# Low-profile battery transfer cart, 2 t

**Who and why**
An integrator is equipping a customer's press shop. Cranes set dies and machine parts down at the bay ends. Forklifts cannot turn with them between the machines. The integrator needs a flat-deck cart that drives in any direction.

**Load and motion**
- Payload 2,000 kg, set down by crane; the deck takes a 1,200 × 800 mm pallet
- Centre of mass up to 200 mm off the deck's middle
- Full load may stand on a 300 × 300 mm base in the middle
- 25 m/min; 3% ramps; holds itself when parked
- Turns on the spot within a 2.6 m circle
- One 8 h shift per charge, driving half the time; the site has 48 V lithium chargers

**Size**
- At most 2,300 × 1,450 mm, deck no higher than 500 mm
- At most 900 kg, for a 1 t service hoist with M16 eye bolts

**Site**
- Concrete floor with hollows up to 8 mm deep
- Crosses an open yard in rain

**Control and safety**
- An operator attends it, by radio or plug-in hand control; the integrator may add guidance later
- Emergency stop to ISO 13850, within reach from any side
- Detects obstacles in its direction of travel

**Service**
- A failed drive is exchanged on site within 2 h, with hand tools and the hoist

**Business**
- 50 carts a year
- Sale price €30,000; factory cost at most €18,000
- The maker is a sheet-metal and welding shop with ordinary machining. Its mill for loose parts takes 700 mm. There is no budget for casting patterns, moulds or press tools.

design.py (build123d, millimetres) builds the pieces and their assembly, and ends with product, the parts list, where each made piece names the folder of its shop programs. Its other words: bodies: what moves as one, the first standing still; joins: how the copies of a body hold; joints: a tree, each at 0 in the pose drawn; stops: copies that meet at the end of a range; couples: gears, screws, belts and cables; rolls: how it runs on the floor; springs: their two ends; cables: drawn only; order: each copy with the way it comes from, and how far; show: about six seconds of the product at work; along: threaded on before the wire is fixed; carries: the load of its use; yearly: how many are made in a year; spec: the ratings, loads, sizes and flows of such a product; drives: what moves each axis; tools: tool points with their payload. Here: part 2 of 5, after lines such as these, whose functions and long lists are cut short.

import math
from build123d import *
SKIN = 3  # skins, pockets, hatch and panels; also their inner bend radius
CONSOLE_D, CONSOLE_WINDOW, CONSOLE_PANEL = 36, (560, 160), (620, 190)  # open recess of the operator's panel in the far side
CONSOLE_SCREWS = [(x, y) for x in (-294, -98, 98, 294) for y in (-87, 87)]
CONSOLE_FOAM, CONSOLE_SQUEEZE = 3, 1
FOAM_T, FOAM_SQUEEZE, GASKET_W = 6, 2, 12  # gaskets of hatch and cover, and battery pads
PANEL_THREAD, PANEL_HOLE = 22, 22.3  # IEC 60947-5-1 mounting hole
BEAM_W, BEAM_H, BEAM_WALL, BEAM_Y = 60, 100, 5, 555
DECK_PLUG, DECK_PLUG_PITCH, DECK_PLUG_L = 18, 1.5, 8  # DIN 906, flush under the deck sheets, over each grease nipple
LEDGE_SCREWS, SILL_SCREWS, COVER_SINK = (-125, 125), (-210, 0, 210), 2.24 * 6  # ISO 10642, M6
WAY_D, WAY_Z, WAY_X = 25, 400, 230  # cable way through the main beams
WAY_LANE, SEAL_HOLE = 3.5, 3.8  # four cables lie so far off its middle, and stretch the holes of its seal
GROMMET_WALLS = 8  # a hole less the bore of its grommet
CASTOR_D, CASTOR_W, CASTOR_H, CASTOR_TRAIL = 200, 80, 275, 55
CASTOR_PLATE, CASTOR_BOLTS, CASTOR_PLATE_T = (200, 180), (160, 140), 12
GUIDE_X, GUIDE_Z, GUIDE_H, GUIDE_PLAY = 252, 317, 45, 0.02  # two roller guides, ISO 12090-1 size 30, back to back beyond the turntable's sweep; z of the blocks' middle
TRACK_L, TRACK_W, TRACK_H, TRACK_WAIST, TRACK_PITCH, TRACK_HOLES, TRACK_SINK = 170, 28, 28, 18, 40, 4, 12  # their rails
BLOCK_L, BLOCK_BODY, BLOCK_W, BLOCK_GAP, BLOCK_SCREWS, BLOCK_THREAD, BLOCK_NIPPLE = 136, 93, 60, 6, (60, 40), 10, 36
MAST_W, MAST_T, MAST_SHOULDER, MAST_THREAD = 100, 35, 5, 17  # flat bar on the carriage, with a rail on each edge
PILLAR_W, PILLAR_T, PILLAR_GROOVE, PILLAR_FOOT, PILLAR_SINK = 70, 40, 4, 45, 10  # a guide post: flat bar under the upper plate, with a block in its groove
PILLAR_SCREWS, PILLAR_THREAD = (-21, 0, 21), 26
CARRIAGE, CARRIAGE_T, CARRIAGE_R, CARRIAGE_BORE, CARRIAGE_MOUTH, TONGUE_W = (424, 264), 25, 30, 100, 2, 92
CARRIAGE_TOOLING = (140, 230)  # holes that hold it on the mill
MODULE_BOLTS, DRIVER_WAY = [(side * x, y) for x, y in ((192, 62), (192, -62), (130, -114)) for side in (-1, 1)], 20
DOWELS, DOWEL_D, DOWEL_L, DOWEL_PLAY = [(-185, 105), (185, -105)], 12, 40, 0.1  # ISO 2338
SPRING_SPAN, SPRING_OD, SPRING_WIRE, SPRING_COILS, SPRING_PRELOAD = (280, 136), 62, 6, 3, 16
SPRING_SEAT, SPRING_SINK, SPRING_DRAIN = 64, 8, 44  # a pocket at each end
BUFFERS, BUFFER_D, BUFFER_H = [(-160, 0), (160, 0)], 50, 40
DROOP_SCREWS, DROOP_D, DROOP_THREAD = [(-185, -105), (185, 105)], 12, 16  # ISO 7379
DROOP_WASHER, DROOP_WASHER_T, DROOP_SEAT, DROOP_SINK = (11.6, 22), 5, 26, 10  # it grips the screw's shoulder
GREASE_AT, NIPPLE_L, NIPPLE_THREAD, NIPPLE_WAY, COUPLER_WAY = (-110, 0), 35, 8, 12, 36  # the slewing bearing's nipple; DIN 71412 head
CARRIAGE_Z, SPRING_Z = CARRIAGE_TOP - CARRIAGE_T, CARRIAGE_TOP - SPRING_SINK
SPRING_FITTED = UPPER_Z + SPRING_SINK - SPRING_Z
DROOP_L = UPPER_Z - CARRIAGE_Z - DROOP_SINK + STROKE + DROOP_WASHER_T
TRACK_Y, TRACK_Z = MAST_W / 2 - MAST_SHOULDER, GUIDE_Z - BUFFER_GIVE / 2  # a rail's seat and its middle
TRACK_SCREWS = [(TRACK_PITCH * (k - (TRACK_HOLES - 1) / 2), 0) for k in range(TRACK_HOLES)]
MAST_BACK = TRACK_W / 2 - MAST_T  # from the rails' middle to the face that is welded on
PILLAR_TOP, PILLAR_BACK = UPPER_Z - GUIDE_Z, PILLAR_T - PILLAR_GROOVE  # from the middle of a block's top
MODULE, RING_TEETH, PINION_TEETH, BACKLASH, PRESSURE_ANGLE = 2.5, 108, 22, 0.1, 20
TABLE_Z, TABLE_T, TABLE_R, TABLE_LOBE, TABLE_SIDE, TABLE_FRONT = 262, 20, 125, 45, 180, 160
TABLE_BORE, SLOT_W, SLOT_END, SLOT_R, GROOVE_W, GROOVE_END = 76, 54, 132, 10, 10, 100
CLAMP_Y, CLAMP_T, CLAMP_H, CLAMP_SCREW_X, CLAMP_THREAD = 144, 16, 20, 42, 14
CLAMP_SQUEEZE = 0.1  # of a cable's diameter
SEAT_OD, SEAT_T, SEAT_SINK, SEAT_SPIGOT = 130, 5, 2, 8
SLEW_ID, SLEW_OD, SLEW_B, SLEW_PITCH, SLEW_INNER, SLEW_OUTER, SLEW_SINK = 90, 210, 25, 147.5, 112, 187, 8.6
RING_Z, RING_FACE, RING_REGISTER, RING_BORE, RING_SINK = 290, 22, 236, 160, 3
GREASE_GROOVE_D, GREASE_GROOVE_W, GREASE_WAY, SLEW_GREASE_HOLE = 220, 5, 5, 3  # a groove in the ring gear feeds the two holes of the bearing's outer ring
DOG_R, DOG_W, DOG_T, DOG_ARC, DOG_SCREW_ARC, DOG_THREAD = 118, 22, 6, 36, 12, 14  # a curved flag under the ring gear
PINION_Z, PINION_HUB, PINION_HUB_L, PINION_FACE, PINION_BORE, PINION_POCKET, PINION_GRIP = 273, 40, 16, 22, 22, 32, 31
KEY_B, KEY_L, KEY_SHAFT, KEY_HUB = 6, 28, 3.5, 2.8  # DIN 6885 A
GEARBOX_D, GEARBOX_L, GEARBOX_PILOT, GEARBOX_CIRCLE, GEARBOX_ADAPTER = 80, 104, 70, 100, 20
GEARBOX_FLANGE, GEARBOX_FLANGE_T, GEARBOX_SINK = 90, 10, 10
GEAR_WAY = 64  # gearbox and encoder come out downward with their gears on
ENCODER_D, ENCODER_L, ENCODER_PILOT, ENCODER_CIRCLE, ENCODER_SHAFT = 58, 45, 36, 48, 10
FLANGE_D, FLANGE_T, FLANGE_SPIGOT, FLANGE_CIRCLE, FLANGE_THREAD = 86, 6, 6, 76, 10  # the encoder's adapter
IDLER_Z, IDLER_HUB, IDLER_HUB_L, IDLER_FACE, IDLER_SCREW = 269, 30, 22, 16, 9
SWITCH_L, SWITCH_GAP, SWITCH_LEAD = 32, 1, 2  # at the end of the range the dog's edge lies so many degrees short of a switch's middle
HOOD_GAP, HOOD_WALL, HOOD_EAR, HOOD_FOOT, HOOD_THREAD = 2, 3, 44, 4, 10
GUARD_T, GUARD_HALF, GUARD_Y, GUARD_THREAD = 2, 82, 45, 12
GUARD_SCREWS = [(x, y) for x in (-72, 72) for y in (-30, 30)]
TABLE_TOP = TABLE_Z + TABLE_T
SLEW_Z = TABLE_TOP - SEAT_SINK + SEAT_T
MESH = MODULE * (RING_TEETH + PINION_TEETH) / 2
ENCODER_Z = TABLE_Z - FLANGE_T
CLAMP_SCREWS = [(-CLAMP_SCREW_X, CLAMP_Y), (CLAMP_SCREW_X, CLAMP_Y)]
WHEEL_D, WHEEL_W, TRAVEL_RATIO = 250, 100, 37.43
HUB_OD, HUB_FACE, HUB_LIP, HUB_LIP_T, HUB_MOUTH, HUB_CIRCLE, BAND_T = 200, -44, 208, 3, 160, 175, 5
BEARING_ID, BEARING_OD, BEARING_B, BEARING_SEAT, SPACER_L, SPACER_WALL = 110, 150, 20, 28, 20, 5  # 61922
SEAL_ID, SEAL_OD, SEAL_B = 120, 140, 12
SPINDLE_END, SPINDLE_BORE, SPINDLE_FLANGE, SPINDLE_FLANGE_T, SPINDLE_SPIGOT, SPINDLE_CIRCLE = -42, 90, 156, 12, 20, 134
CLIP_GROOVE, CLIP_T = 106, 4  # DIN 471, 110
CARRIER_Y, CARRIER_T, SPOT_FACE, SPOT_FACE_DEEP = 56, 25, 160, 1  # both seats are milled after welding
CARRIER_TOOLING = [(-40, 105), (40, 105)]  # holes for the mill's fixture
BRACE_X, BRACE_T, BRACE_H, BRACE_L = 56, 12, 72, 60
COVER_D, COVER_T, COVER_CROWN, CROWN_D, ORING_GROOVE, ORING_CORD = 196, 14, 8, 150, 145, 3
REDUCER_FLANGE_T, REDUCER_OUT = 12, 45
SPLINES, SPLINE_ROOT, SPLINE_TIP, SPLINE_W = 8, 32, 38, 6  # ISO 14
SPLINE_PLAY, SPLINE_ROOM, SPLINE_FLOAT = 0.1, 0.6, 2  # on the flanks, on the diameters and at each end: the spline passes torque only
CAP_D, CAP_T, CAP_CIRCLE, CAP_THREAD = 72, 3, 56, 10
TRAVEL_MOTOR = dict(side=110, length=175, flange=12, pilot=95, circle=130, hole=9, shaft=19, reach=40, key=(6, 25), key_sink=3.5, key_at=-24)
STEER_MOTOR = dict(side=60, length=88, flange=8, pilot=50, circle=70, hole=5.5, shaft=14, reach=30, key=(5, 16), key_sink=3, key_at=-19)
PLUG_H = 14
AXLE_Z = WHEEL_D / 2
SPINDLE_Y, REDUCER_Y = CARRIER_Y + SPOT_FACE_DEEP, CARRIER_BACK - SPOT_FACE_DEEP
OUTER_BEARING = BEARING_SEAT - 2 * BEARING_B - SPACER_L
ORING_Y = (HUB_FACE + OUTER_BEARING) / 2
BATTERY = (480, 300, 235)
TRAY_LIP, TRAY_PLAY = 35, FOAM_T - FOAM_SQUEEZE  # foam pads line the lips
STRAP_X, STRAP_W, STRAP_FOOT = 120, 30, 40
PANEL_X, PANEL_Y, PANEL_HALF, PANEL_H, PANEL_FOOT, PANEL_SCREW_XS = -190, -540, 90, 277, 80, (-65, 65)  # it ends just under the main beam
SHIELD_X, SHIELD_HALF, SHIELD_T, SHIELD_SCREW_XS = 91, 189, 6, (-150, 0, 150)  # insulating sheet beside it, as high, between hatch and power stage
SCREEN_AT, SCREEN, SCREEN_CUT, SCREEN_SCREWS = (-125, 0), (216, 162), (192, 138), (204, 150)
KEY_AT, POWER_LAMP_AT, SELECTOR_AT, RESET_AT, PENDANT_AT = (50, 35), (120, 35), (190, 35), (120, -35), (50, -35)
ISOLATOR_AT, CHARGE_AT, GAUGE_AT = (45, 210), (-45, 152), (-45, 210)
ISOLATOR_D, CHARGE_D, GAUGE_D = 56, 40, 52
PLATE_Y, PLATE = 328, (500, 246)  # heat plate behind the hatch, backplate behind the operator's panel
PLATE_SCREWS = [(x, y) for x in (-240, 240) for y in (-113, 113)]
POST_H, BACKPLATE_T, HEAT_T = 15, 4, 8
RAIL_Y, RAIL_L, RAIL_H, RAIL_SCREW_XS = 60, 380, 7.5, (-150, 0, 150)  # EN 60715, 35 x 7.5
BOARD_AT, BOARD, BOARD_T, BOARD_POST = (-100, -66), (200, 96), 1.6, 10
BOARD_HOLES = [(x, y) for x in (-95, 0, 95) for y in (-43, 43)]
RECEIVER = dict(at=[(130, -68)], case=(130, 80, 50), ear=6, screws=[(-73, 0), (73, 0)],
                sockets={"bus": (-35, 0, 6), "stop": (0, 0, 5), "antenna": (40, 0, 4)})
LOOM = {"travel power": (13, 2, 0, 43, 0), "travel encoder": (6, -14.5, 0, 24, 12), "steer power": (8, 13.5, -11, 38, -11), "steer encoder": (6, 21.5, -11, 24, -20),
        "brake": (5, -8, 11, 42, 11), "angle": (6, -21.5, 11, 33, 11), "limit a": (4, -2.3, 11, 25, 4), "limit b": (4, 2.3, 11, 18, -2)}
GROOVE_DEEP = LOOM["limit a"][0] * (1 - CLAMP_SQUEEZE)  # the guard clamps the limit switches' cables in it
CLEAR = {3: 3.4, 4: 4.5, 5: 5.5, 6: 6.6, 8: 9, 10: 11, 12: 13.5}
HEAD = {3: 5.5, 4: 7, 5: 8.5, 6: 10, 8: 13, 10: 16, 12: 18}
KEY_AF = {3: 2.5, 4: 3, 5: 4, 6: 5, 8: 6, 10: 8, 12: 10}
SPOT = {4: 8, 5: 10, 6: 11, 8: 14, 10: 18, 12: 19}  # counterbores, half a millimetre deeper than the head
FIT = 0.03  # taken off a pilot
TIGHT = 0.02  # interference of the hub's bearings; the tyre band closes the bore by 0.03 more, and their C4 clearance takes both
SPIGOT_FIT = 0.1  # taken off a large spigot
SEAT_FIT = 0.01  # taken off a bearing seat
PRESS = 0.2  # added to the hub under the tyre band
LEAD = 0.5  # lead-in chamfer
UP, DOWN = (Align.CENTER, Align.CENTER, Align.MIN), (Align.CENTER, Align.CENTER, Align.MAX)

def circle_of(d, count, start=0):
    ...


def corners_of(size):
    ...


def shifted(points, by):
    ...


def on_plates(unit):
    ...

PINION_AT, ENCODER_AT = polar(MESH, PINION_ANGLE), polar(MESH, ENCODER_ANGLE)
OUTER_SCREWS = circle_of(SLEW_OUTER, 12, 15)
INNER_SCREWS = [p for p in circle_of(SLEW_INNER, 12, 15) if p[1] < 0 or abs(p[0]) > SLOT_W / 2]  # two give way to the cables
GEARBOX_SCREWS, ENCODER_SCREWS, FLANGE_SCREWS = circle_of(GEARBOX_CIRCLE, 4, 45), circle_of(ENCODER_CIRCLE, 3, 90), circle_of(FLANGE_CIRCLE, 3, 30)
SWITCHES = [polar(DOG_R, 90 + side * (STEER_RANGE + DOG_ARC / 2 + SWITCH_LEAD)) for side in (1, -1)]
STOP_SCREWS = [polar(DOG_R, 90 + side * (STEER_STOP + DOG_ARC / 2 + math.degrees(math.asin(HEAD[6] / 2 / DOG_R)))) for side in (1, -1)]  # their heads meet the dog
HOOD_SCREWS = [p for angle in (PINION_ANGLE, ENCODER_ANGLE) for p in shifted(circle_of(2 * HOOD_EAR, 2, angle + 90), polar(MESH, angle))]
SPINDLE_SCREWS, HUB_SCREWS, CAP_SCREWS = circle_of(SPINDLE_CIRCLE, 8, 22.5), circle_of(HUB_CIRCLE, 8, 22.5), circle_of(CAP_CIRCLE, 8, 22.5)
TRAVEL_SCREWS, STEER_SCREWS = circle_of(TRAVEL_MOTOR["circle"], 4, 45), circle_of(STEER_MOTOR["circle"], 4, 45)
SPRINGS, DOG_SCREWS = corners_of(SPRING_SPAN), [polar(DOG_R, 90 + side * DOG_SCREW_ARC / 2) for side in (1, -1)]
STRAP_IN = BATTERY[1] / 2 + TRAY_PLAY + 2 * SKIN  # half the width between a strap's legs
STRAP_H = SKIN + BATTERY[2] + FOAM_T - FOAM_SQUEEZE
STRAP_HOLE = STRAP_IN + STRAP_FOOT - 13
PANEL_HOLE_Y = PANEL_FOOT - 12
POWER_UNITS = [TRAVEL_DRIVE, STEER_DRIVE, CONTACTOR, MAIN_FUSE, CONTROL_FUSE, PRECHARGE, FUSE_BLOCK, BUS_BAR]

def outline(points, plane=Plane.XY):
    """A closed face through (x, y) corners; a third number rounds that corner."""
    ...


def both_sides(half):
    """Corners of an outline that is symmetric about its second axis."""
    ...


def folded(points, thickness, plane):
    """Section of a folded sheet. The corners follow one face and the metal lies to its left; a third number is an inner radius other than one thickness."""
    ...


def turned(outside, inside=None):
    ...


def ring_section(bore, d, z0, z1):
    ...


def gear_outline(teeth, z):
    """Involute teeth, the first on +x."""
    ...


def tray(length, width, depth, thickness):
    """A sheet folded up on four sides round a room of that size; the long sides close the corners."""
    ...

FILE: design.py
def make_guide_post():
    """A block lies on z = 0, between the groove's flanks; +x is up. The post finds its place on the upper plate from the guide before its screws are tightened."""
    flank = (BLOCK_W + SPIGOT_FIT) / 2
    with BuildPart() as post:
        section = both_sides([(flank, 0), (flank, -PILLAR_GROOVE), (PILLAR_W / 2, -PILLAR_GROOVE), (PILLAR_W / 2, PILLAR_BACK)])
        extrude(outline(section, Plane.YZ.offset(-PILLAR_FOOT)), amount=PILLAR_FOOT + PILLAR_TOP)
        with Locations(*heads(corners_of(BLOCK_SCREWS), PILLAR_BACK)):
            CounterBoreHole(CLEAR[8] / 2, SPOT[8] / 2, PILLAR_SINK)
        with Locations(*[across(PILLAR_TOP, y, PILLAR_BACK / 2) for y in PILLAR_SCREWS]):
            Hole(12 / 2, PILLAR_THREAD)
    return post.part


def make_guide_mast():
    """It stands against the end of the carriage's tongue; each edge has the seat and the shoulder for a rail. The origin lies midway between the rails."""
    edge = [(TRACK_W / 2, TRACK_Y), (-TRACK_W / 2, TRACK_Y), (-TRACK_W / 2, MAST_W / 2), (MAST_BACK, MAST_W / 2)]
    with BuildPart() as mast:
        extrude(outline([*edge, *[(x, -y) for x, y in reversed(edge)]]), amount=TRACK_L / 2, both=True)
        with Locations(*[facing((0, side * TRACK_Y, z), (0, side, 0), (0, 0, 1)) for side in (1, -1) for z, _ in TRACK_SCREWS]):
            Hole(8 / 2, MAST_THREAD)
    return mast.part


def carriage_outline():
    x, y, tip = CARRIAGE[0] / 2, CARRIAGE[1] / 2, GUIDE_X + MAST_BACK
    half = [(-x, y, CARRIAGE_R), (x, y, CARRIAGE_R), (x, TONGUE_W / 2, 8), (tip, TONGUE_W / 2, 0)]
    with BuildSketch() as plan:
        add(outline([*half, *[(p[0], -p[1], p[2]) for p in reversed(half)]]))
        for places, d in ((MODULE_BOLTS, DRIVER_WAY), (SPRINGS, SPRING_DRAIN)):
            with Locations(*places):
                Circle(d / 2, mode=Mode.SUBTRACT)
    return plan.sketch


def make_carriage_plate():
    with BuildPart() as plate:
        extrude(carriage_outline(), amount=CARRIAGE_T)
        revolve(turned([(RING_REGISTER + 2 * LEAD, 0), (RING_REGISTER, LEAD), (RING_REGISTER, RING_SINK), (CARRIAGE_BORE, RING_SINK),
                        (CARRIAGE_BORE, CARRIAGE_T - CARRIAGE_MOUTH), (CARRIAGE_BORE + 2 * CARRIAGE_MOUTH, CARRIAGE_T)]), Axis.Z, mode=Mode.SUBTRACT)
        with Locations(*heads(SPRINGS, CARRIAGE_T)):
            Hole(SPRING_SEAT / 2, SPRING_SINK)
        with Locations(*heads_below(DROOP_SCREWS, 0)):
            CounterBoreHole(CLEAR[DROOP_D] / 2, DROOP_SEAT / 2, DROOP_SINK)
        for places, d in ((OUTER_SCREWS, 8), (corners_of(CARRIAGE_TOOLING), CLEAR[6]), ([GREASE_AT], NIPPLE_WAY)):
            with Locations(*places):
                Hole(d / 2)
    return plate.part


def make_spring():
    with BuildPart() as spring:
        revolve(ring_section(SPRING_OD - 2 * SPRING_WIRE, SPRING_OD, 0, SPRING_FITTED), Axis.Z)
    return spring.part


# ================================================================ Steering
RING_TIP, PINION_TIP = MODULE * (RING_TEETH + 2), MODULE * (PINION_TEETH + 2)
RING_H, RING_POCKET = CARRIAGE_Z + RING_SINK - RING_Z, SLEW_Z + SLEW_B - RING_Z
THROAT = 1  # no sharp corner lies beside hardened teeth
RING = ([(RING_TIP, 0), (RING_TIP, RING_FACE), (RING_REGISTER - SPIGOT_FIT + 2 * THROAT, RING_FACE), (RING_REGISTER - SPIGOT_FIT, RING_FACE + THROAT), (RING_REGISTER - SPIGOT_FIT, RING_H, 1)],
        [(SLEW_OD, 0, 1), (SLEW_OD, RING_POCKET), (RING_BORE, RING_POCKET), (RING_BORE, RING_H)])
GREASE_Z = RING_POCKET - SLEW_B / 2
GREASE_GROOVE = (GREASE_GROOVE_D, GREASE_Z - GREASE_GROOVE_W / 2, GREASE_Z + GREASE_GROOVE_W / 2)


def make_ring_gear():
    with BuildPart() as gear:
        extrude(gear_outline(RING_TEETH, 0), amount=RING_FACE)
        revolve(turned(RING[0][2:]), Axis.Z)
        revolve(outline([(0, 0), (SLEW_OD / 2 + 1, 0), (SLEW_OD / 2, 1), *[(d / 2, z) for d, z in RING[1][1:]], (0, RING_H)], Plane.XZ), Axis.Z, mode=Mode.SUBTRACT)
        with Locations(*OUTER_SCREWS):
            Hole(CLEAR[8] / 2)
        with Locations(*DOG_SCREWS):
            Hole(6 / 2, DOG_THREAD)
        revolve(ring_section(RING_BORE, *GREASE_GROOVE), Axis.Z, mode=Mode.SUBTRACT)
        with Locations((*GREASE_AT, RING_H)):
            Hole(6 / 2, NIPPLE_THREAD)
            Hole(GREASE_WAY / 2, RING_H - GREASE_Z)
        with Locations((*GREASE_AT, GREASE_Z)):
            Cone(0, GREASE_WAY / 2, 0.3 * GREASE_WAY, align=DOWN, mode=Mode.SUBTRACT)  # the drill's point
    return gear.part


def make_steering_dog():
    """It covers a limit switch from just past the range right up to the hard stop, which its end meets."""
    with BuildPart() as dog:
        with BuildSketch():
            with BuildLine():
                arcs = [CenterArc((0, 0), DOG_R + side * DOG_W / 2, 90 - DOG_ARC / 2, DOG_ARC) for side in (-1, 1)]
                for end in (0, 1):
                    Line(*[arc @ end for arc in arcs])
            make_face()
        extrude(amount=DOG_T, dir=(0, 0, 1))
        with Locations(*heads_below(DOG_SCREWS, 0)):
            CounterSinkHole(CLEAR[6] / 2, COVER_SINK / 2, counter_sink_angle=90)
    return dog.part


PINION_L = PINION_HUB_L + PINION_FACE
PINION = ([(PINION_HUB, 0, 1), (PINION_HUB, PINION_HUB_L - THROAT), (PINION_HUB + 2 * THROAT, PINION_HUB_L), (PINION_TIP, PINION_HUB_L), (PINION_TIP, PINION_L)],
          [(PINION_BORE, 0, LEAD), (PINION_BORE, PINION_GRIP), (PINION_POCKET, PINION_GRIP), (PINION_POCKET, PINION_L)])


def make_steering_pinion():
    with BuildPart() as pinion:
        revolve(turned(PINION[0][:3]), Axis.Z)
        extrude(gear_outline(PINION_TEETH, PINION_HUB_L), amount=PINION_FACE)
        revolve(turned([(PINION_BORE + 2 * LEAD, 0), (PINION_BORE, LEAD), *PINION[1][1:]]), Axis.Z, mode=Mode.SUBTRACT)
        Box(PINION_BORE / 2 + KEY_HUB, KEY_B, PINION_L, align=(Align.MIN, Align.CENTER, Align.MIN), mode=Mode.SUBTRACT)
    return pinion.part


IDLER_L = IDLER_HUB_L + IDLER_FACE
IDLER = ([(IDLER_HUB, 0, 1), (IDLER_HUB, IDLER_HUB_L), (PINION_TIP, IDLER_HUB_L), (PINION_TIP, IDLER_L)], [(ENCODER_SHAFT, 0), (ENCODER_SHAFT, IDLER_L)])


def make_encoder_gear():
    with BuildPart() as gear:
        revolve(turned(IDLER[0][:2]), Axis.Z)
        extrude(gear_outline(PINION_TEETH, IDLER_HUB_L), amount=IDLER_FACE)
        Hole(ENCODER_SHAFT / 2)
        with Locations(Location((0, 0, IDLER_SCREW), (0, 90, 0))):
            Cylinder(4 / 2, IDLER_HUB, align=UP, mode=Mode.SUBTRACT)
    return gear.part


ENCODER_FLANGE = ([(FLANGE_D, 0, LEAD), (FLANGE_D, FLANGE_T, LEAD), (GEAR_WAY - SPIGOT_FIT, FLANGE_T), (GEAR_WAY - SPIGOT_FIT, FLANGE_T + FLANGE_SPIGOT, 1)],
                  [(ENCODER_PILOT, 0, LEAD), (ENCODER_PILOT, FLANGE_T + FLANGE_SPIGOT, LEAD)])


def make_encoder_flange():
    with BuildPart() as flange:
        revolve(turned(*ENCODER_FLANGE), Axis.Z)
        with Locations(*heads(ENCODER_SCREWS, FLANGE_T + FLANGE_SPIGOT)):
            CounterBoreHole(CLEAR[4] / 2, SPOT[4] / 2, 4.5)
        with Locations(*FLANGE_SCREWS):
            Hole(CLEAR[4] / 2)
    return flange.part


def make_gear_hood():
    """Covers pinion or encoder gear up to the ring gear's teeth; +x points away from the steering axis."""
    inner, high = PINION_TIP / 2 + HOOD_GAP, PINION_Z + PINION_L + HOOD_GAP - TABLE_TOP
    with BuildPart() as hood:
        with BuildSketch():
            SlotCenterToCenter(2 * HOOD_EAR, 12, rotation=90)
        extrude(amount=HOOD_FOOT)
        revolve(turned([(2 * (inner + HOOD_WALL), 0), (2 * (inner + HOOD_WALL), high + 2, 1)]), Axis.Z)
        Cylinder(inner, high, align=UP, mode=Mode.SUBTRACT)
        with Locations((-MESH, 0)):
            Hole(RING_TIP / 2 + HOOD_GAP)
        with Locations((0, -HOOD_EAR), (0, HOOD_EAR)):
            Hole(CLEAR[4] / 2)
    return hood.part


SEAT = ([(SEAT_OD - SPIGOT_FIT, 0, LEAD), (SEAT_OD - SPIGOT_FIT, SEAT_T, LEAD), (SLEW_ID - FIT, SEAT_T), (SLEW_ID - FIT, SEAT_T + SEAT_SPIGOT, 1)],
        [(TABLE_BORE, 0, 2), (TABLE_BORE, SEAT_T + SEAT_SPIGOT, 2)])


def make_seat_ring():
    with BuildPart() as ring:
        revolve(turned(*SEAT), Axis.Z)
        with Locations(*INNER_SCREWS):
            Hole(CLEAR[8] / 2)
    return ring.part


def turntable_outline():
    with BuildSketch() as plan:
        add(outline(both_sides([(TABLE_R - 10, -TABLE_R, 70), (TABLE_SIDE, TABLE_FRONT / 4, 60), (TABLE_SIDE, TABLE_FRONT, TABLE_LOBE)])))
        Circle(TABLE_BORE / 2, mode=Mode.SUBTRACT)
        Rectangle(SLOT_W, SLOT_END, align=(Align.CENTER, Align.MIN), mode=Mode.SUBTRACT)  # the motors' cables run in here, over the tyre
        fillet(vertices().filter_by(lambda v: abs(abs(v.X) - SLOT_W / 2) < 0.01), SLOT_R)
    return plan.sketch


def make_turntable():
    with BuildPart() as table:
        extrude(turntable_outline(), amount=TABLE_T)
        revolve(turned([(SEAT_OD, TABLE_T - SEAT_SINK), (SEAT_OD, TABLE_T - LEAD), (SEAT_OD + 2 * LEAD, TABLE_T)]), Axis.Z, mode=Mode.SUBTRACT)
        with Locations(*[Location((x, y, 0), (180, 0, 0)) for x, y in INNER_SCREWS]):
            CounterBoreHole(CLEAR[8] / 2, SPOT[8] / 2, 8.5)
        with Locations(*heads_below([PINION_AT], 0)):
            CounterBoreHole(GEAR_WAY / 2, GEARBOX_PILOT / 2, GEARBOX_SINK + 0.5)
        for places, d in (([ENCODER_AT], GEAR_WAY), (STOP_SCREWS + shifted(GEARBOX_SCREWS, PINION_AT), 6), (SWITCHES, 8)):
            with Locations(*places):
                Hole(d / 2)
        for places, size, deep in ((GUARD_SCREWS, 5, GUARD_THREAD), (CLAMP_SCREWS, 5, CLAMP_THREAD), (shifted(FLANGE_SCREWS, ENCODER_AT), 4, FLANGE_THREAD)):
            with Locations(*places):
                Hole(size / 2, deep)
        with Locations(*[(x, y, TABLE_T) for x, y in HOOD_SCREWS]):
            Hole(4 / 2, HOOD_THREAD)
        with BuildSketch():
            with Locations((0, -GROOVE_END / 2)):
                SlotCenterToCenter(GROOVE_END, GROOVE_W, rotation=90)  # for the limit switches' cables
        extrude(amount=GROOVE_DEEP, mode=Mode.SUBTRACT)
    return table.part


def make_cable_clamp():
    """It holds the cables of motors and encoder under the turntable, between their plugs and the slot."""
    with BuildPart() as clamp:
        with BuildSketch():
            SlotOverall(2 * CLAMP_SCREW_X + CLAMP_T, CLAMP_T)
        extrude(amount=-CLAMP_H)
        with BuildSketch(Plane.XZ):
            for d, lane, *_ in [cable for name, cable in LOOM.items() if not name.startswith("limit")]:
                with Locations((lane, 0)):
                    SlotOverall(2 * d * (1 - CLAMP_SQUEEZE), d, rotation=90)
        extrude(amount=CLAMP_T, both=True, mode=Mode.SUBTRACT)
        with Locations(*heads_below(shifted(CLAMP_SCREWS, (0, -CLAMP_Y)), -CLAMP_H)):
            CounterBoreHole(CLEAR[5] / 2, SPOT[5] / 2, 5.5)
    return clamp.part


def make_cable_guard():
    with BuildPart() as guard:
        extrude(outline(both_sides([(15, -GUARD_Y - 25, 5), (15, -GUARD_Y, 5), (GUARD_HALF, -GUARD_Y, 10), (GUARD_HALF, GUARD_Y, 10)])), amount=GUARD_T)
        with Locations(*GUARD_SCREWS):
            Hole(CLEAR[5] / 2)
    return guard.part


# ================================================================ Wheel: z runs along the axle, toward the motor
def carrier_outline():
    half = SPINDLE_FLANGE / 2
    return outline(both_sides([(half, -half, half), (half, TABLE_Z - AXLE_Z)]))


def make_wheel_carrier():
    front, back = SPOT_FACE_DEEP, CARRIER_T - SPOT_FACE_DEEP
    with BuildPart() as carrier:
        extrude(carrier_outline(), amount=CARRIER_T)
        revolve(turned([(SPOT_FACE, 0), (SPOT_FACE, front), (BEARING_ID + 2 * LEAD, front), (BEARING_ID, front + LEAD), (BEARING_ID, back), (SPOT_FACE, back), (SPOT_FACE, CARRIER_T)]),
                Axis.Z, mode=Mode.SUBTRACT)
        with Locations(*heads(SPINDLE_SCREWS, back)):
            CounterBoreHole(CLEAR[8] / 2, SPOT[8] / 2, 8.5)
        for places, d in ((TRAVEL_SCREWS, 8), (CARRIER_TOOLING, CLEAR[6])):
            with Locations(*places):
                Hole(d / 2)
    return carrier.part


def make_carrier_brace():
    with BuildPart() as brace:
        extrude(outline([(0, 0), (0, -BRACE_H), (12, -BRACE_H), (BRACE_L, -12), (BRACE_L, 0)]), amount=BRACE_T)
    return brace.part


SPINDLE = ([(BEARING_ID - SEAT_FIT, SPINDLE_END, 1), (BEARING_ID - SEAT_FIT, BEARING_SEAT), (SEAL_ID, BEARING_SEAT, 1), (SEAL_ID, SPINDLE_Y - SPINDLE_FLANGE_T),
            (SPINDLE_FLANGE, SPINDLE_Y - SPINDLE_FLANGE_T, LEAD), (SPINDLE_FLANGE, SPINDLE_Y, LEAD), (BEARING_ID - SPIGOT_FIT, SPINDLE_Y), (BEARING_ID - SPIGOT_FIT, SPINDLE_Y + SPINDLE_SPIGOT, 1)],
           [(SPINDLE_BORE, SPINDLE_END, 1), (SPINDLE_BORE, SPINDLE_Y + SPINDLE_SPIGOT, 1)])
SPINDLE_GROOVE = (CLIP_GROOVE, OUTER_BEARING - CLIP_T - 0.15, OUTER_BEARING)


def make_spindle():
    with BuildPart() as spindle:
        revolve(turned(*SPINDLE), Axis.Z)
        revolve(ring_section(CLIP_GROOVE, SEAL_ID, *SPINDLE_GROOVE[1:]), Axis.Z, mode=Mode.SUBTRACT)
        with Locations(*SPINDLE_SCREWS):
            Hole(8 / 2)
    return spindle.part


SEAL_END, HUB_END, HUB_THREAD = BEARING_SEAT + SEAL_B + 2, WHEEL_W / 2 + HUB_LIP_T, 18
HUB = ([(HUB_OD + PRESS, HUB_FACE, 1), (HUB_OD + PRESS, WHEEL_W / 2), (HUB_LIP, WHEEL_W / 2), (HUB_LIP, HUB_END, LEAD)],
       [(BEARING_OD - TIGHT, HUB_FACE, 1), (BEARING_OD - TIGHT, BEARING_SEAT), (SEAL_OD, BEARING_SEAT), (SEAL_OD, SEAL_END, 1), (HUB_MOUTH, SEAL_END), (HUB_MOUTH, HUB_END, LEAD)])


def make_wheel_hub():
    with BuildPart() as hub:
        revolve(turned(*HUB), Axis.Z)
        with Locations(*[(x, y, HUB_FACE) for x, y in HUB_SCREWS]):
            Hole(8 / 2, HUB_THREAD)
    return hub.part


def spacer_steps(bore):
    return [(bore + 2 * SPACER_WALL, 0, LEAD), (bore + 2 * SPACER_WALL, SPACER_L, LEAD)], [(bore, 0, LEAD), (bore, SPACER_L, LEAD)]


INNER_SPACER, OUTER_SPACER = spacer_steps(BEARING_ID + 0.2), spacer_steps(BEARING_OD - 2 * SPACER_WALL - 0.2)


def make_inner_spacer():
    with BuildPart() as spacer:
        revolve(turned(*INNER_SPACER), Axis.Z)
    return spacer.part


def make_outer_spacer():
    with BuildPart() as spacer:
        revolve(turned(*OUTER_SPACER), Axis.Z)
    return spacer.part


COVER_FACE, COVER_LIP = HUB_FACE - COVER_T, -WHEEL_W / 2 - 0.2  # its lip and the hub's shut in the tyre band
CROWN_FACE = COVER_FACE - COVER_CROWN
COVER = ([(CROWN_D, CROWN_FACE, 1), (CROWN_D, COVER_FACE), (HUB_LIP, COVER_FACE, 1), (HUB_LIP, COVER_LIP), (COVER_D, COVER_LIP), (COVER_D, HUB_FACE, LEAD),
          (BEARING_OD - SPIGOT_FIT, HUB_FACE), (BEARING_OD - SPIGOT_FIT, OUTER_BEARING, LEAD)],
         [(SPLINE_ROOT + SPLINE_ROOM, CROWN_FACE), (SPLINE_ROOT + SPLINE_ROOM, HUB_FACE, LEAD), (SEAL_OD - 2, HUB_FACE), (SEAL_OD - 2, OUTER_BEARING, LEAD)])
COVER_GROOVE = (ORING_GROOVE, ORING_Y - 2, ORING_Y + 2)


def spline_ways():
    """Corners of the star that the broach cuts."""
    tip, half = (SPLINE_TIP + SPLINE_ROOM) / 2, (SPLINE_W + SPLINE_PLAY) / 2
    way = [(half / math.tan(math.pi / SPLINES), -half), (tip, -half), (tip, half)]
    return [tuple(Vector(*p).rotate(Axis.Z, 360 * k / SPLINES))[:2] for k in range(SPLINES) for p in way]


def make_drive_cover():
    with BuildPart() as cover:
        revolve(turned(*COVER), Axis.Z)
        revolve(ring_section(ORING_GROOVE, HUB_MOUTH, *COVER_GROOVE[1:]), Axis.Z, mode=Mode.SUBTRACT)
        extrude(outline(spline_ways(), Plane.XY.offset(CROWN_FACE)), amount=HUB_FACE - CROWN_FACE, mode=Mode.SUBTRACT)
        with Locations(*heads_below(HUB_SCREWS, COVER_FACE)):
            CounterBoreHole(CLEAR[8] / 2, SPOT[8] / 2, 8.5)
        with Locations(*heads(CAP_SCREWS, CROWN_FACE)):
            Hole(5 / 2, CAP_THREAD)
    return cover.part


def make_spline_cap():
    """It keeps the grease in the spline."""
    with BuildPart() as cap:
        Cylinder(CAP_D / 2, CAP_T, align=UP)
        with Locations(*CAP_SCREWS):
            Hole(CLEAR[5] / 2)
    return cap.part


# ================================================================ Centre bay
def make_battery_tray():
    return tray(BATTERY[0] + 2 * TRAY_PLAY, BATTERY[1] + 2 * TRAY_PLAY, TRAY_LIP, SKIN)

def make_battery_strap():
    top, toe = STRAP_H, STRAP_IN + STRAP_FOOT
    with BuildPart() as strap:
        extrude(folded([(-toe, 0), (-STRAP_IN, 0), (-STRAP_IN, top), (STRAP_IN, top), (STRAP_IN, 0), (toe, 0)], SKIN, Plane.YZ), amount=STRAP_W / 2, both=True)
        with Locations((0, -STRAP_HOLE), (0, STRAP_HOLE)):
            Hole(CLEAR[6] / 2)
    return strap.part


def make_battery_pad():
    with BuildPart() as pad:
        Box(STRAP_W, BATTERY[1] - 20, FOAM_T, align=UP)
    return pad.part


SCREEN_HOLES = shifted(corners_of(SCREEN_SCREWS), SCREEN_AT)


def make_control_panel():
    with BuildPart() as sheet:
        with BuildSketch():
            RectangleRounded(*CONSOLE_PANEL, 6)
            with Locations(SCREEN_AT):
                RectangleRounded(*SCREEN_CUT, 4, mode=Mode.SUBTRACT)
        extrude(amount=SKIN)
        for places, d in (((KEY_AT, POWER_LAMP_AT, SELECTOR_AT, RESET_AT, PENDANT_AT), PANEL_HOLE), (SCREEN_HOLES, 3), (CONSOLE_SCREWS, CLEAR[5])):
            with Locations(*places):
                Hole(d / 2)
    return sheet.part


def make_panel_gasket():
    with BuildPart() as gasket:
        with BuildSketch():
            RectangleRounded(*CONSOLE_PANEL, 6)
            RectangleRounded(*CONSOLE_WINDOW, 8, mode=Mode.SUBTRACT)
        extrude(amount=CONSOLE_FOAM)
        with Locations(*CONSOLE_SCREWS):
            Hole(CLEAR[5] / 2)
    return gasket.part


def make_service_panel():
    """It stands on its foot behind one end of the hatch."""
    with BuildPart() as sheet:
        extrude(folded([(0, PANEL_H), (0, 0), (PANEL_FOOT, 0)], SKIN, Plane.YZ), amount=PANEL_HALF, both=True)
        with Locations(*[(x, PANEL_HOLE_Y) for x in PANEL_SCREW_XS]):
            Hole(CLEAR[6] / 2)
        with BuildSketch(Plane.XZ):
            for place, d in ((ISOLATOR_AT, ISOLATOR_D), (CHARGE_AT, CHARGE_D), (GAUGE_AT, GAUGE_D)):
                with Locations(place):
                    Circle(d / 2 + 0.25)
        extrude(amount=2 * SKIN, both=True, mode=Mode.SUBTRACT)
    return sheet.part


def make_power_shield():
    """It stands beside the service panel and keeps hands off the power stage while the hatch is open."""
    with BuildPart() as sheet:
        extrude(folded([(0, PANEL_H), (0, 0), (PANEL_FOOT, 0)], SHIELD_T, Plane.YZ), amount=SHIELD_HALF, both=True)
        with Locations(*[(x, PANEL_HOLE_Y) for x in SHIELD_SCREW_XS]):
            Hole(CLEAR[6] / 2)
    return sheet.part


RAIL_SCREWS, BOARD_POSTS = [(x, RAIL_Y) for x in RAIL_SCREW_XS], shifted(BOARD_HOLES, BOARD_AT)


def mounting_plate(thickness, tapped):
    with BuildPart() as plate:
        with BuildSketch():
            RectangleRounded(*PLATE, 8)
        extrude(amount=thickness)
        for places, d in ((PLATE_SCREWS, CLEAR[6]), *tapped):
            with Locations(*places):
                Hole(d / 2)
    return plate.part


def make_backplate():
    return mounting_plate(BACKPLATE_T, [(RAIL_SCREWS + on_plates(RECEIVER), 4), (BOARD_POSTS, 3)])


def make_heat_plate():
    return mounting_plate(HEAT_T, [([p for unit in POWER_UNITS for p in on_plates(unit)], 4)])


def make_interface_board():
    with BuildPart() as board:
        Box(*BOARD, BOARD_T, align=UP)
        with Locations(*BOARD_HOLES):
            Hole(3.2 / 2)
    return board.part


# ================================================================ Bought: fasteners
def make_cap_screw(d, length):
    """ISO 4762."""
    with BuildPart() as screw:
        revolve(turned([(d, -length, min(0.12 * d, 0.6)), (d, 0), (HEAD[d], 0), (HEAD[d], d, 0.1 * d)]), Axis.Z)
        with BuildSketch(Plane.XY.offset(d)):
            RegularPolygon(KEY_AF[d] / 2, 6, major_radius=False)
        extrude(amount=-0.55 * d, mode=Mode.SUBTRACT)
    return screw.part


def make_button_screw(d, length):
    """ISO 7380."""
    with BuildPart() as screw:
        revolve(turned([(d, -length, 0.12 * d), (d, 0), (1.9 * d, 0), (1.9 * d, 0.08 * d), (1.55 * d, 0.33 * d), (0.8 * d, 0.55 * d)]), Axis.Z)
        with BuildSketch(Plane.XY.offset(0.55 * d)):
            RegularPolygon(0.3 * d, 6, major_radius=False)
        extrude(amount=-0.33 * d, mode=Mode.SUBTRACT)
    return screw.part


def make_countersunk_screw(d, length):
    """ISO 10642."""
    with BuildPart() as screw:
        revolve(turned([(d, -length, 0.6), (d, -0.62 * d), (2.24 * d, 0)]), Axis.Z)
        with BuildSketch():
            RegularPolygon(d / 3, 6, major_radius=False)
        extrude(amount=-0.42 * d, mode=Mode.SUBTRACT)
    return screw.part


def make_set_screw(d, length):
    """ISO 4026."""
    with BuildPart() as screw:
        revolve(turned([(d, -length, 0.12 * d), (d, 0)]), Axis.Z)
        with BuildSketch():
            RegularPolygon(d / 4, 6, major_radius=False)
        extrude(amount=-0.6 * d, mode=Mode.SUBTRACT)
    return screw.part


def make_shoulder_screw():
    """ISO 7379, 12 with M10; the shoulder's end lies on z = 0."""
    with BuildPart() as screw:
        revolve(turned([(10, -DROOP_THREAD, 0.9), (10, -3), (8, -3), (8, 0), (DROOP_D - FIT, 0, 0.3), (DROOP_D - FIT, DROOP_L), (18, DROOP_L), (18, DROOP_L + 8, 0.7)]), Axis.Z)
        with BuildSketch(Plane.XY.offset(DROOP_L + 8)):
            RegularPolygon(3, 6, major_radius=False)
        extrude(amount=-5, mode=Mode.SUBTRACT)
    return screw.part


def make_dowel():
    """ISO 2338."""
    with BuildPart() as dowel:
        revolve(turned([(DOWEL_D, 0, 1.2), (DOWEL_D, DOWEL_L, 1.2)]), Axis.Z)
    return dowel.part


def make_deck_plug():
    """DIN 906; its taper thread is drawn parallel."""
    with BuildPart() as plug:
        revolve(turned([(DECK_PLUG, -DECK_PLUG_L, 1), (DECK_PLUG, 0)]), Axis.Z)
        with BuildSketch():
            RegularPolygon(8 / 2, 6, major_radius=False)
        extrude(amount=-5, mode=Mode.SUBTRACT)
    return plug.part


NIPPLE_STUB = 5.5


def make_grease_nipple():
    """Its hexagon lies on z = 0; a ball shuts its head."""
    top = NIPPLE_L
    with BuildPart() as nipple:
        revolve(turned([(6, -NIPPLE_STUB, 0.6), (6, top - 7.5), (5, top - 6), (5, top - 4.5), (6.5, top - 3.5), (6.5, top - 2.5), (3, top)],
                       [(2.5, -NIPPLE_STUB), (2.5, top - 3), (0, top - 3), (0, top)]), Axis.Z)
        with BuildSketch():
            RegularPolygon(7 / 2, 6, major_radius=False)
            Circle(6 / 2, mode=Mode.SUBTRACT)
        extrude(amount=top - 10)
    return nipple.part


def make_washer(bore, d, thickness):
    with BuildPart() as washer:
        revolve(ring_section(bore, d, 0, thickness), Axis.Z)
    return washer.part


def make_hexagon_nut(d, across, height):
    with BuildPart() as nut:
        with BuildSketch():
            RegularPolygon(across / 2, 6, major_radius=False)
            Circle(d / 2, mode=Mode.SUBTRACT)
        extrude(amount=height)
    return nut.part


def make_standoff(d, across, height, stud):
    with BuildPart() as post:
        with BuildSketch():
            RegularPolygon(across / 2, 6, major_radius=False)
        extrude(amount=height)
        Cylinder(d / 2, stud, align=DOWN)
        with Locations((0, 0, height)):
            Hole(d / 2, 0.8 * height)
    return post.part


def make_circlip(groove, thickness, band, lug, gap):
    """DIN 471, as it sits in its groove."""
    inner = groove / 2
    with BuildPart() as clip:
        with BuildSketch():
            with Locations((0, 0.2 * band)):
                Circle(inner + 0.8 * band)
            with Locations((0, -0.6 * inner)):
                Rectangle(gap + 2 * lug, inner + lug, align=(Align.CENTER, Align.MAX))
            Circle(inner + lug, mode=Mode.INTERSECT)
            Circle(inner, mode=Mode.SUBTRACT)
            Rectangle(gap, inner + 2 * lug, align=(Align.CENTER, Align.MAX), mode=Mode.SUBTRACT)
            with Locations(*[(side * (gap + lug) / 2, -math.sqrt((inner + lug / 2) ** 2 - ((gap + lug) / 2) ** 2)) for side in (-1, 1)]):
                Circle(lug / 5, mode=Mode.SUBTRACT)
        extrude(amount=thickness)
    return clip.part


def make_parallel_key(width, length):
    """DIN 6885 A."""
    with BuildPart() as key:
        with BuildSketch():
            SlotOverall(length, width)
        extrude(amount=width)
    return key.part


def key_seat(motor):
    return Location(Plane((motor["shaft"] / 2 - motor["key_sink"], 0, motor["key_at"]), (0, 0, 1), (1, 0, 0)))


def make_grommet(hole, wall):
    """Its groove lies from z = 0 to the wall's thickness."""
    lip, bore = hole + 3, hole - GROMMET_WALLS
    with BuildPart() as grommet:
        revolve(turned([(lip, -1.5, 0.8), (lip, 0), (hole, 0), (hole, wall), (lip, wall), (lip, wall + 1.5, 0.8)], [(bore, -1.5, 0.8), (bore, wall + 1.5, 0.8)]), Axis.Z)
    return grommet.part


def make_cable_seal():
    """A grommet with a membrane for four cables; what is not pierced stays shut."""
    with BuildPart() as seal:
        add(make_grommet(WAY_D, BEAM_WALL))
        Cylinder(WAY_D / 2 - 1, 2, align=UP)
        with GridLocations(2 * WAY_LANE, 2 * WAY_LANE, 2, 2):
            Hole(SEAL_HOLE / 2)
    return seal.part


# ================================================================ Bought: running gear
def track_section(play):
    """A rail across its length: the rollers run on the slanted flanks of its waist, and are left out."""
    wide, waist, top = TRACK_W / 2 + play, TRACK_WAIST / 2 + play, TRACK_H + play
    return outline(both_sides([(wide - 1, 0), (wide, 1), (wide, 8), (waist, 13), (waist, 15), (wide, 20), (wide, top - 4), (wide - 4, top)]), Plane.YZ)


def make_guide_rail():
    """It lies on z = 0 and runs along x; the caps of its screw holes are left out."""
    with BuildPart() as rail:
        extrude(track_section(0), amount=TRACK_L / 2, both=True)
        with Locations(*heads(TRACK_SCREWS, TRACK_H)):
            CounterBoreHole(CLEAR[8] / 2, SPOT[8] / 2, TRACK_SINK)
    return rail.part


def make_guide_block():
    with BuildPart() as block:
        with Locations((0, 0, BLOCK_GAP)):
            Box(BLOCK_BODY, BLOCK_W, GUIDE_H - BLOCK_GAP, align=UP)
            chamfer(block.edges().filter_by(Axis.X).group_by(Axis.Z)[-1], 1)
            Box(BLOCK_L, BLOCK_W - 2, GUIDE_H - BLOCK_GAP - 1, align=UP)  # end caps and double seals
        extrude(track_section(GUIDE_PLAY), amount=BLOCK_L, both=True, mode=Mode.SUBTRACT)
        with Locations(*heads(corners_of(BLOCK_SCREWS), GUIDE_H)):
            Hole(8 / 2, BLOCK_THREAD)
        with Locations(across(BLOCK_L / 2, 0, BLOCK_NIPPLE)):
            Hole(6 / 2, NIPPLE_THREAD)
    return block.part


def make_buffer():
    with BuildPart() as buffer:
        revolve(turned([(BUFFER_D, -BUFFER_H), (BUFFER_D, 0), (10, 0), (10, 13, 0.6)]), Axis.Z)
    return buffer.part


def make_slewing_outer_ring():
    p, h, c = SLEW_PITCH / 2 + 0.25, 7.07, SLEW_B / 2
    with BuildPart() as ring:
        revolve(outline([(p, 0), (SLEW_OD / 2, 0), (SLEW_OD / 2, SLEW_B), (p, SLEW_B), (p, c + h), (p + h, c), (p, c - h)], Plane.XZ), Axis.Z)
        chamfer(ring.edges().filter_by(GeomType.CIRCLE).group_by(SortBy.RADIUS)[-1], 1.25)
        with Locations((0, 0, SLEW_B)):
            with PolarLocations(SLEW_OUTER / 2, 12):
                CounterBoreHole(CLEAR[8] / 2, SPOT[8] / 2, SLEW_SINK)
        with Locations(Rot(0, 0, 15) * across(0, 0, c)):
            Hole(SLEW_GREASE_HOLE / 2)
    return ring.part


def make_slewing_inner_ring():
    p, h, c = SLEW_PITCH / 2, 7.07, SLEW_B / 2
    with BuildPart() as ring:  # the row of crossed rollers is one ridge on this ring
        revolve(outline([(SLEW_ID / 2, 0), (p - 0.25, 0), (p - 0.25, c - h), (p, c - h), (p + h, c), (p, c + h), (p - 0.25, c + h), (p - 0.25, SLEW_B), (SLEW_ID / 2, SLEW_B)], Plane.XZ), Axis.Z)
        chamfer(ring.edges().filter_by(GeomType.CIRCLE).group_by(SortBy.RADIUS)[0], 1.25)
        with PolarLocations(SLEW_INNER / 2, 12):
            Hole(8 / 2)
    return ring.part


BALL_CIRCLE, BALL_D, RACE_T = (BEARING_ID + BEARING_OD) / 2, 12, 6


def make_bearing_outer_ring():
    with BuildPart() as ring:
        revolve(turned([(BEARING_OD, 0, 1), (BEARING_OD, BEARING_B, 1)], [(BEARING_OD - 2 * RACE_T - 1, 0), (BEARING_OD - 2 * RACE_T - 1, BEARING_B)]), Axis.Z)
        with Locations((0, 0, BEARING_B / 2)):
            Torus(BALL_CIRCLE / 2, BALL_D / 2 + 0.05, mode=Mode.SUBTRACT)
    return ring.part


def make_bearing_inner_ring():
    with BuildPart() as ring:
        revolve(turned([(BEARING_ID + 2 * RACE_T + 1, 0), (BEARING_ID + 2 * RACE_T + 1, BEARING_B)], [(BEARING_ID, 0, 1), (BEARING_ID, BEARING_B, 1)]), Axis.Z)
        with Locations((0, 0, BEARING_B / 2)):
            Torus(BALL_CIRCLE / 2, BALL_D / 2)  # the row of balls is one bead on this ring
    return ring.part


def make_hub_seal():
    r, h = SEAL_ID / 2, (SEAL_OD - SEAL_ID) / 2
    case = [(0.93, 0), (1, 0.1), (1, 0.9), (0.93, 1), (0.76, 1), (0.72, 0.28)]
    lip = [(0.36, 0.28), (0.3, 0.42), (0.42, 0.85), (0.28, 0.95), (0, 0.72), (0.24, 0.28), (0.26, 0)]
    with BuildPart() as seal:
        revolve(outline([(r + a * h, b * SEAL_B) for a, b in case + lip], Plane.XZ), Axis.Z)
    return seal.part


def make_o_ring():
    with BuildPart() as ring:
        Torus((ORING_GROOVE + ORING_CORD) / 2, ORING_CORD / 2)
    return ring.part


def make_tyre():
    inner, half = HUB_OD / 2 + BAND_T, WHEEL_W / 2
    with BuildPart() as tyre:
        revolve(outline([(inner, -half), (AXLE_Z, 2 - half, 6), (AXLE_Z, half - 2, 6), (inner, half)], Plane.XZ), Axis.Z)
    return tyre.part


def make_tyre_band():
    half = WHEEL_W / 2
    with BuildPart() as band:
        revolve(turned([(HUB_OD + 2 * BAND_T, -half), (HUB_OD + 2 * BAND_T, half)], [(HUB_OD, -half, 1), (HUB_OD, half, 1)]), Axis.Z)
    return band.part


def make_servo_case(motor, plugs):
    """Flange on z = 0, stator, brake and encoder behind it along +z, plugs on the +y side."""
    side, length = motor["side"], motor["length"]
    with BuildPart() as case:
        with BuildSketch():
            RectangleRounded(side, side, side / 15)
        extrude(amount=motor["flange"])
        for start, end, across in ((0, 0.66, side), (0.66, 0.84, side - 3), (0.84, 1, side - 6)):
            with BuildSketch(Plane.XY.offset(start * length)):
                Rectangle(across, across)
                with Locations(*circle_of(motor["circle"] + side / 4, 4, 45)):
                    Circle(side / 8 + motor["hole"], mode=Mode.SUBTRACT)  # flutes over the screws
            extrude(amount=(end - start) * length)
        Cylinder(motor["pilot"] / 2 - FIT, 3, align=DOWN)
        for x, z, d in plugs.values():
            with Locations(Location((x, side / 2 - 4, z), (-90, 0, 0))):
                Cylinder(d / 2 + 4, PLUG_H + 4, align=UP)
        with Locations(*circle_of(motor["circle"], 4, 45)):
            Hole(motor["hole"] / 2)
        revolve(turned([(motor["shaft"] + 0.1, -3), (motor["shaft"] + 0.1, 0.12 * length), (side / 2 + 1, 0.12 * length), (side / 2 + 1, 0.6 * length),
                        (motor["shaft"] + 0.1, 0.6 * length), (motor["shaft"] + 0.1, 0.9 * length)]), Axis.Z, mode=Mode.SUBTRACT)
    return case.part


def make_servo_rotor(motor):
    shaft, length, drum = motor["shaft"], motor["length"], motor["side"] / 2
    with BuildPart() as rotor:
        revolve(turned([(shaft, -motor["reach"], LEAD), (shaft, 0.12 * length + 0.2), (drum, 0.12 * length + 0.2), (drum, 0.6 * length - 0.2),
                        (shaft, 0.6 * length - 0.2), (shaft, 0.9 * length - 1)]), Axis.Z)
        add(key_seat(motor) * make_parallel_key(*motor["key"]), mode=Mode.SUBTRACT)
    return rotor.part


INPUT_BEARING = (-24, -16)


def make_sun_shaft(motor, sun_end):
    """A reducer's input: its keyed hub on the motor's shaft, and its sun pinion. The motor's flange lies on z = 0."""
    hub, depth = 2 * motor["shaft"], motor["reach"] + 1
    with BuildPart() as sun:
        revolve(turned([(motor["shaft"] - 2, sun_end), (motor["shaft"] - 2, -depth - 4), (hub, -depth - 4), (hub, -8)],
                       [(0, sun_end), (0, -depth), (motor["shaft"], -depth), (motor["shaft"], -8, LEAD)]), Axis.Z)
        revolve(ring_section(hub, hub + 12, *INPUT_BEARING), Axis.Z)  # its bearing is one collar
        Box(motor["shaft"] / 2 + motor["key"][0] - motor["key_sink"] + 0.3, motor["key"][0], depth, align=(Align.MIN, Align.CENTER, Align.MAX), mode=Mode.SUBTRACT)
    return sun.part


MOTOR_Y = REDUCER_Y + REDUCER_FLANGE_T
CAGE_D, CAGE_START, CAGE_END = 70, -30, 42  # planet carrier of the travel reducer


def square_flange(side, z, holes, size):
    with BuildSketch(Plane.XY.offset(z), mode=Mode.PRIVATE) as flange:
        RectangleRounded(side, side, side / 15)
        with Locations(*holes):
            Circle(CLEAR[size] / 2, mode=Mode.SUBTRACT)
    return flange.sketch


def make_reducer_case():
    hub = 2 * TRAVEL_MOTOR["shaft"] + 0.2
    with BuildPart() as case:
        extrude(square_flange(TRAVEL_MOTOR["side"], REDUCER_Y, TRAVEL_SCREWS, 8), amount=REDUCER_FLANGE_T)
        revolve(turned([(SPINDLE_BORE - 4, HUB_FACE + 6, 1), (SPINDLE_BORE - 4, SPINDLE_Y), (SPINDLE_BORE - FIT, SPINDLE_Y, 1), (SPINDLE_BORE - FIT, REDUCER_Y)]), Axis.Z)
        revolve(turned([(REDUCER_OUT + 0.1, HUB_FACE), (REDUCER_OUT + 0.1, CAGE_START - 0.2), (CAGE_D + 2, CAGE_START - 0.2), (CAGE_D + 2, CAGE_END + 0.2), (hub, CAGE_END + 0.2),
                        (hub, MOTOR_Y - 4), (TRAVEL_MOTOR["pilot"], MOTOR_Y - 4), (TRAVEL_MOTOR["pilot"], MOTOR_Y)]), Axis.Z, mode=Mode.SUBTRACT)
        revolve(turned([(hub + 12, MOTOR_Y + INPUT_BEARING[0] - 0.1), (hub + 12, MOTOR_Y + INPUT_BEARING[1] + 0.1)]), Axis.Z, mode=Mode.SUBTRACT)
    return case.part


def make_reducer_output():
    nose, shoulder, sun = CROWN_FACE + SPLINE_FLOAT, HUB_FACE + SPLINE_FLOAT, TRAVEL_MOTOR["shaft"] - 1
    with BuildPart() as output:
        with BuildSketch(Plane.XY.offset(nose)):
            Circle(SPLINE_ROOT / 2)
            with PolarLocations(SPLINE_ROOT / 2, SPLINES):
                Rectangle(SPLINE_TIP - SPLINE_ROOT + 2, SPLINE_W)
        extrude(amount=shoulder - nose)
        revolve(turned([(SPLINE_TIP, nose, 1), (SPLINE_TIP, shoulder)]), Axis.Z, mode=Mode.INTERSECT)
        revolve(turned([(REDUCER_OUT, shoulder), (REDUCER_OUT, CAGE_START), (CAGE_D, CAGE_START), (CAGE_D, CAGE_END)], [(0, shoulder), (0, 0), (sun, 0), (sun, CAGE_END)]), Axis.Z)
    return output.part


STEER_SHAFT_END = PINION_Z - TABLE_Z + PINION_GRIP - 1
KEY_MIDDLE = (PINION_Z - TABLE_Z + STEER_SHAFT_END) / 2
PLANET_D, PLANET_START, PLANET_END, GEARBOX_JOURNAL, SHAFT_THREAD = 62, -66, -20, 30, 19  # planet carrier and output shaft of the steering gearbox


def make_gearbox_case():
    """Its flange's face lies on z = 0 and its motor on the far end."""
    side, hub = STEER_MOTOR["side"], 2 * STEER_MOTOR["shaft"] + 0.2
    with BuildPart() as case:
        revolve(turned([(GEARBOX_D, GEARBOX_ADAPTER - GEARBOX_L, 1), (GEARBOX_D, 0), (GEARBOX_PILOT - FIT, 0), (GEARBOX_PILOT - FIT, GEARBOX_SINK, 1)]), Axis.Z)
        extrude(square_flange(GEARBOX_FLANGE, -GEARBOX_FLANGE_T, GEARBOX_SCREWS, 6), amount=GEARBOX_FLANGE_T)
        with BuildSketch(Plane.XY.offset(-GEARBOX_L)):
            RectangleRounded(side, side, side / 15)
        extrude(amount=GEARBOX_ADAPTER)
        revolve(turned([(STEER_MOTOR["pilot"], -GEARBOX_L), (STEER_MOTOR["pilot"], 4 - GEARBOX_L), (hub, 4 - GEARBOX_L), (hub, PLANET_START - 0.2), (PLANET_D + 1, PLANET_START - 0.2),
                        (PLANET_D + 1, PLANET_END + 0.2), (GEARBOX_JOURNAL + 0.1, PLANET_END + 0.2), (GEARBOX_JOURNAL + 0.1, GEARBOX_SINK)]), Axis.Z, mode=Mode.SUBTRACT)
        revolve(turned([(hub + 12, -GEARBOX_L - INPUT_BEARING[1] - 0.1), (hub + 12, -GEARBOX_L - INPUT_BEARING[0] + 0.1)]), Axis.Z, mode=Mode.SUBTRACT)
        with Locations(*heads(STEER_SCREWS, -GEARBOX_L)):
            Cylinder(5 / 2, 12, align=UP, mode=Mode.SUBTRACT)
    return case.part


def make_gearbox_output():
    shoulder, sun = PINION_Z - TABLE_Z, STEER_MOTOR["shaft"] - 1
    with BuildPart() as output:
        revolve(turned([(PLANET_D, PLANET_START), (PLANET_D, PLANET_END), (GEARBOX_JOURNAL, PLANET_END), (GEARBOX_JOURNAL, shoulder), (PINION_BORE - SEAT_FIT, shoulder),
                        (PINION_BORE - SEAT_FIT, STEER_SHAFT_END, LEAD)], [(sun, PLANET_START), (sun, -40), (0, -40), (0, STEER_SHAFT_END)]), Axis.Z)
        with Locations((0, 0, STEER_SHAFT_END)):
            Hole(8 / 2, SHAFT_THREAD)
        with BuildSketch(Plane.YZ.offset(PINION_BORE / 2 - KEY_SHAFT)):
            with Locations((0, KEY_MIDDLE)):
                SlotOverall(KEY_L, KEY_B, rotation=90)
        extrude(amount=KEY_B, mode=Mode.SUBTRACT)
    return output.part


ENCODER_PLUG_Z, ENCODER_FLAT = -30, 4.5


def make_encoder_case():
    with BuildPart() as case:
        revolve(turned([(ENCODER_D, -ENCODER_L, 2), (ENCODER_D, 0), (ENCODER_PILOT - FIT, 0), (ENCODER_PILOT - FIT, 10, LEAD)]), Axis.Z)
        with Locations(Location((0, ENCODER_D / 2 - 4, ENCODER_PLUG_Z), (-90, 0, 0))):
            Cylinder(7, PLUG_H + 4, align=UP)
        revolve(turned([(30.4, -24.2), (30.4, -19.8), (ENCODER_SHAFT + 0.1, -19.8), (ENCODER_SHAFT + 0.1, 10)]), Axis.Z, mode=Mode.SUBTRACT)
        with Locations(*ENCODER_SCREWS):
            Cylinder(4 / 2, 8, align=DOWN, mode=Mode.SUBTRACT)
    return case.part


def make_encoder_shaft():
    with BuildPart() as shaft:
        revolve(turned([(30, -24), (30, -20), (ENCODER_SHAFT, -20), (ENCODER_SHAFT, IDLER_Z - ENCODER_Z), (ENCODER_SHAFT - FIT, IDLER_Z - ENCODER_Z), (ENCODER_SHAFT - FIT, 30, LEAD)]), Axis.Z)
        with Locations((ENCODER_FLAT, 0, 14)):
            Box(2, ENCODER_SHAFT, 20, align=(Align.MIN, Align.CENTER, Align.MIN), mode=Mode.SUBTRACT)
    return shaft.part


def make_limit_switch():
    with BuildPart() as switch:
        revolve(turned([(6.5, -SWITCH_L), (6.5, 4 - SWITCH_L), (8, 4 - SWITCH_L), (8, 0, LEAD)]), Axis.Z)
    return switch.part


CASTOR_AXLE_Z, CASTOR_RACE, CASTOR_LEG, CASTOR_GAP = CASTOR_D / 2 - CASTOR_H, 120, 8, CASTOR_W / 2 + 4
CASTOR_CROWN, CASTOR_CHEEK = -CASTOR_PLATE_T - 24, CASTOR_GAP + CASTOR_LEG + 0.2  # underside of the crown; inner face of the fork
ROCKER_PIVOT, ROCKER_PIN = (60, -160), 16
CUSHION_X, CUSHION_Z, CUSHION_D, CUSHION_BORE, CUSHION_L = 50, -85, 60, 17, 60
CUSHION_END = CUSHION_X + CUSHION_L


def make_castor_plate():
    with BuildPart() as plate:
        with BuildSketch():
            RectangleRounded(*CASTOR_PLATE, 16)
            with Locations(*corners_of(CASTOR_BOLTS)):
                Circle(CLEAR[12] / 2, mode=Mode.SUBTRACT)
        extrude(amount=-CASTOR_PLATE_T)
        revolve(turned([(44, CASTOR_CROWN - 4), (44, CASTOR_CROWN - 0.1), (30, CASTOR_CROWN - 0.1), (30, -CASTOR_PLATE_T - 7), (CASTOR_RACE, -CASTOR_PLATE_T - 7), (CASTOR_RACE, -CASTOR_PLATE_T)]), Axis.Z)
    return plate.part


def cheeks(corners, inner):
    """Two plates of a castor, one each side of its wheel."""
    return [extrude(outline(corners, Plane.XZ.offset(-y)), amount=CASTOR_LEG, mode=Mode.PRIVATE) for y in (-inner, inner + CASTOR_LEG)]


def through_bolt(x, z, d, across, half):
    """A bolt across a castor, with its head and its nut."""
    with BuildPart(mode=Mode.PRIVATE) as bolt:
        with Locations(Location((x, 0, z), (90, 0, 0))):
            Cylinder(d / 2, 2 * half)
        for side in (-1, 1):
            with BuildSketch(Plane((x, side * half, z), (0, 0, 1), (0, side, 0))):
                RegularPolygon(across / 2, 6, major_radius=False)
            extrude(amount=8)
    return bolt.part


def make_castor_fork():
    (x, z), nose, foot, half = ROCKER_PIVOT, CUSHION_END + 10, CUSHION_Z - CUSHION_D / 2 - 5, CASTOR_CHEEK + CASTOR_LEG
    with BuildPart() as fork:
        revolve(turned([(CASTOR_RACE, CASTOR_CROWN), (CASTOR_RACE, -CASTOR_PLATE_T - 7.05)]), Axis.Z)
        extrude(outline([(-30, CASTOR_CROWN), (CUSHION_END, CASTOR_CROWN), (CUSHION_END, foot), (nose, foot), (nose, CASTOR_CROWN + 8, 6), (-30, CASTOR_CROWN + 8)], Plane.XZ), amount=half, both=True)
        Hole(30.1 / 2)
        add(cheeks([(-30, CASTOR_CROWN), (x - 20, z - 20, 16), (x + 20, z - 20, 16), (nose, foot), (nose, CASTOR_CROWN)], CASTOR_CHEEK))
        add(through_bolt(x, z, ROCKER_PIN, 19, half))
        with Locations(Location((CUSHION_END, 0, CUSHION_Z), (0, -90, 0))):
            Cylinder(CUSHION_BORE / 2, 0.6 * CUSHION_L, align=UP)  # guide for the cushion
    return fork.part
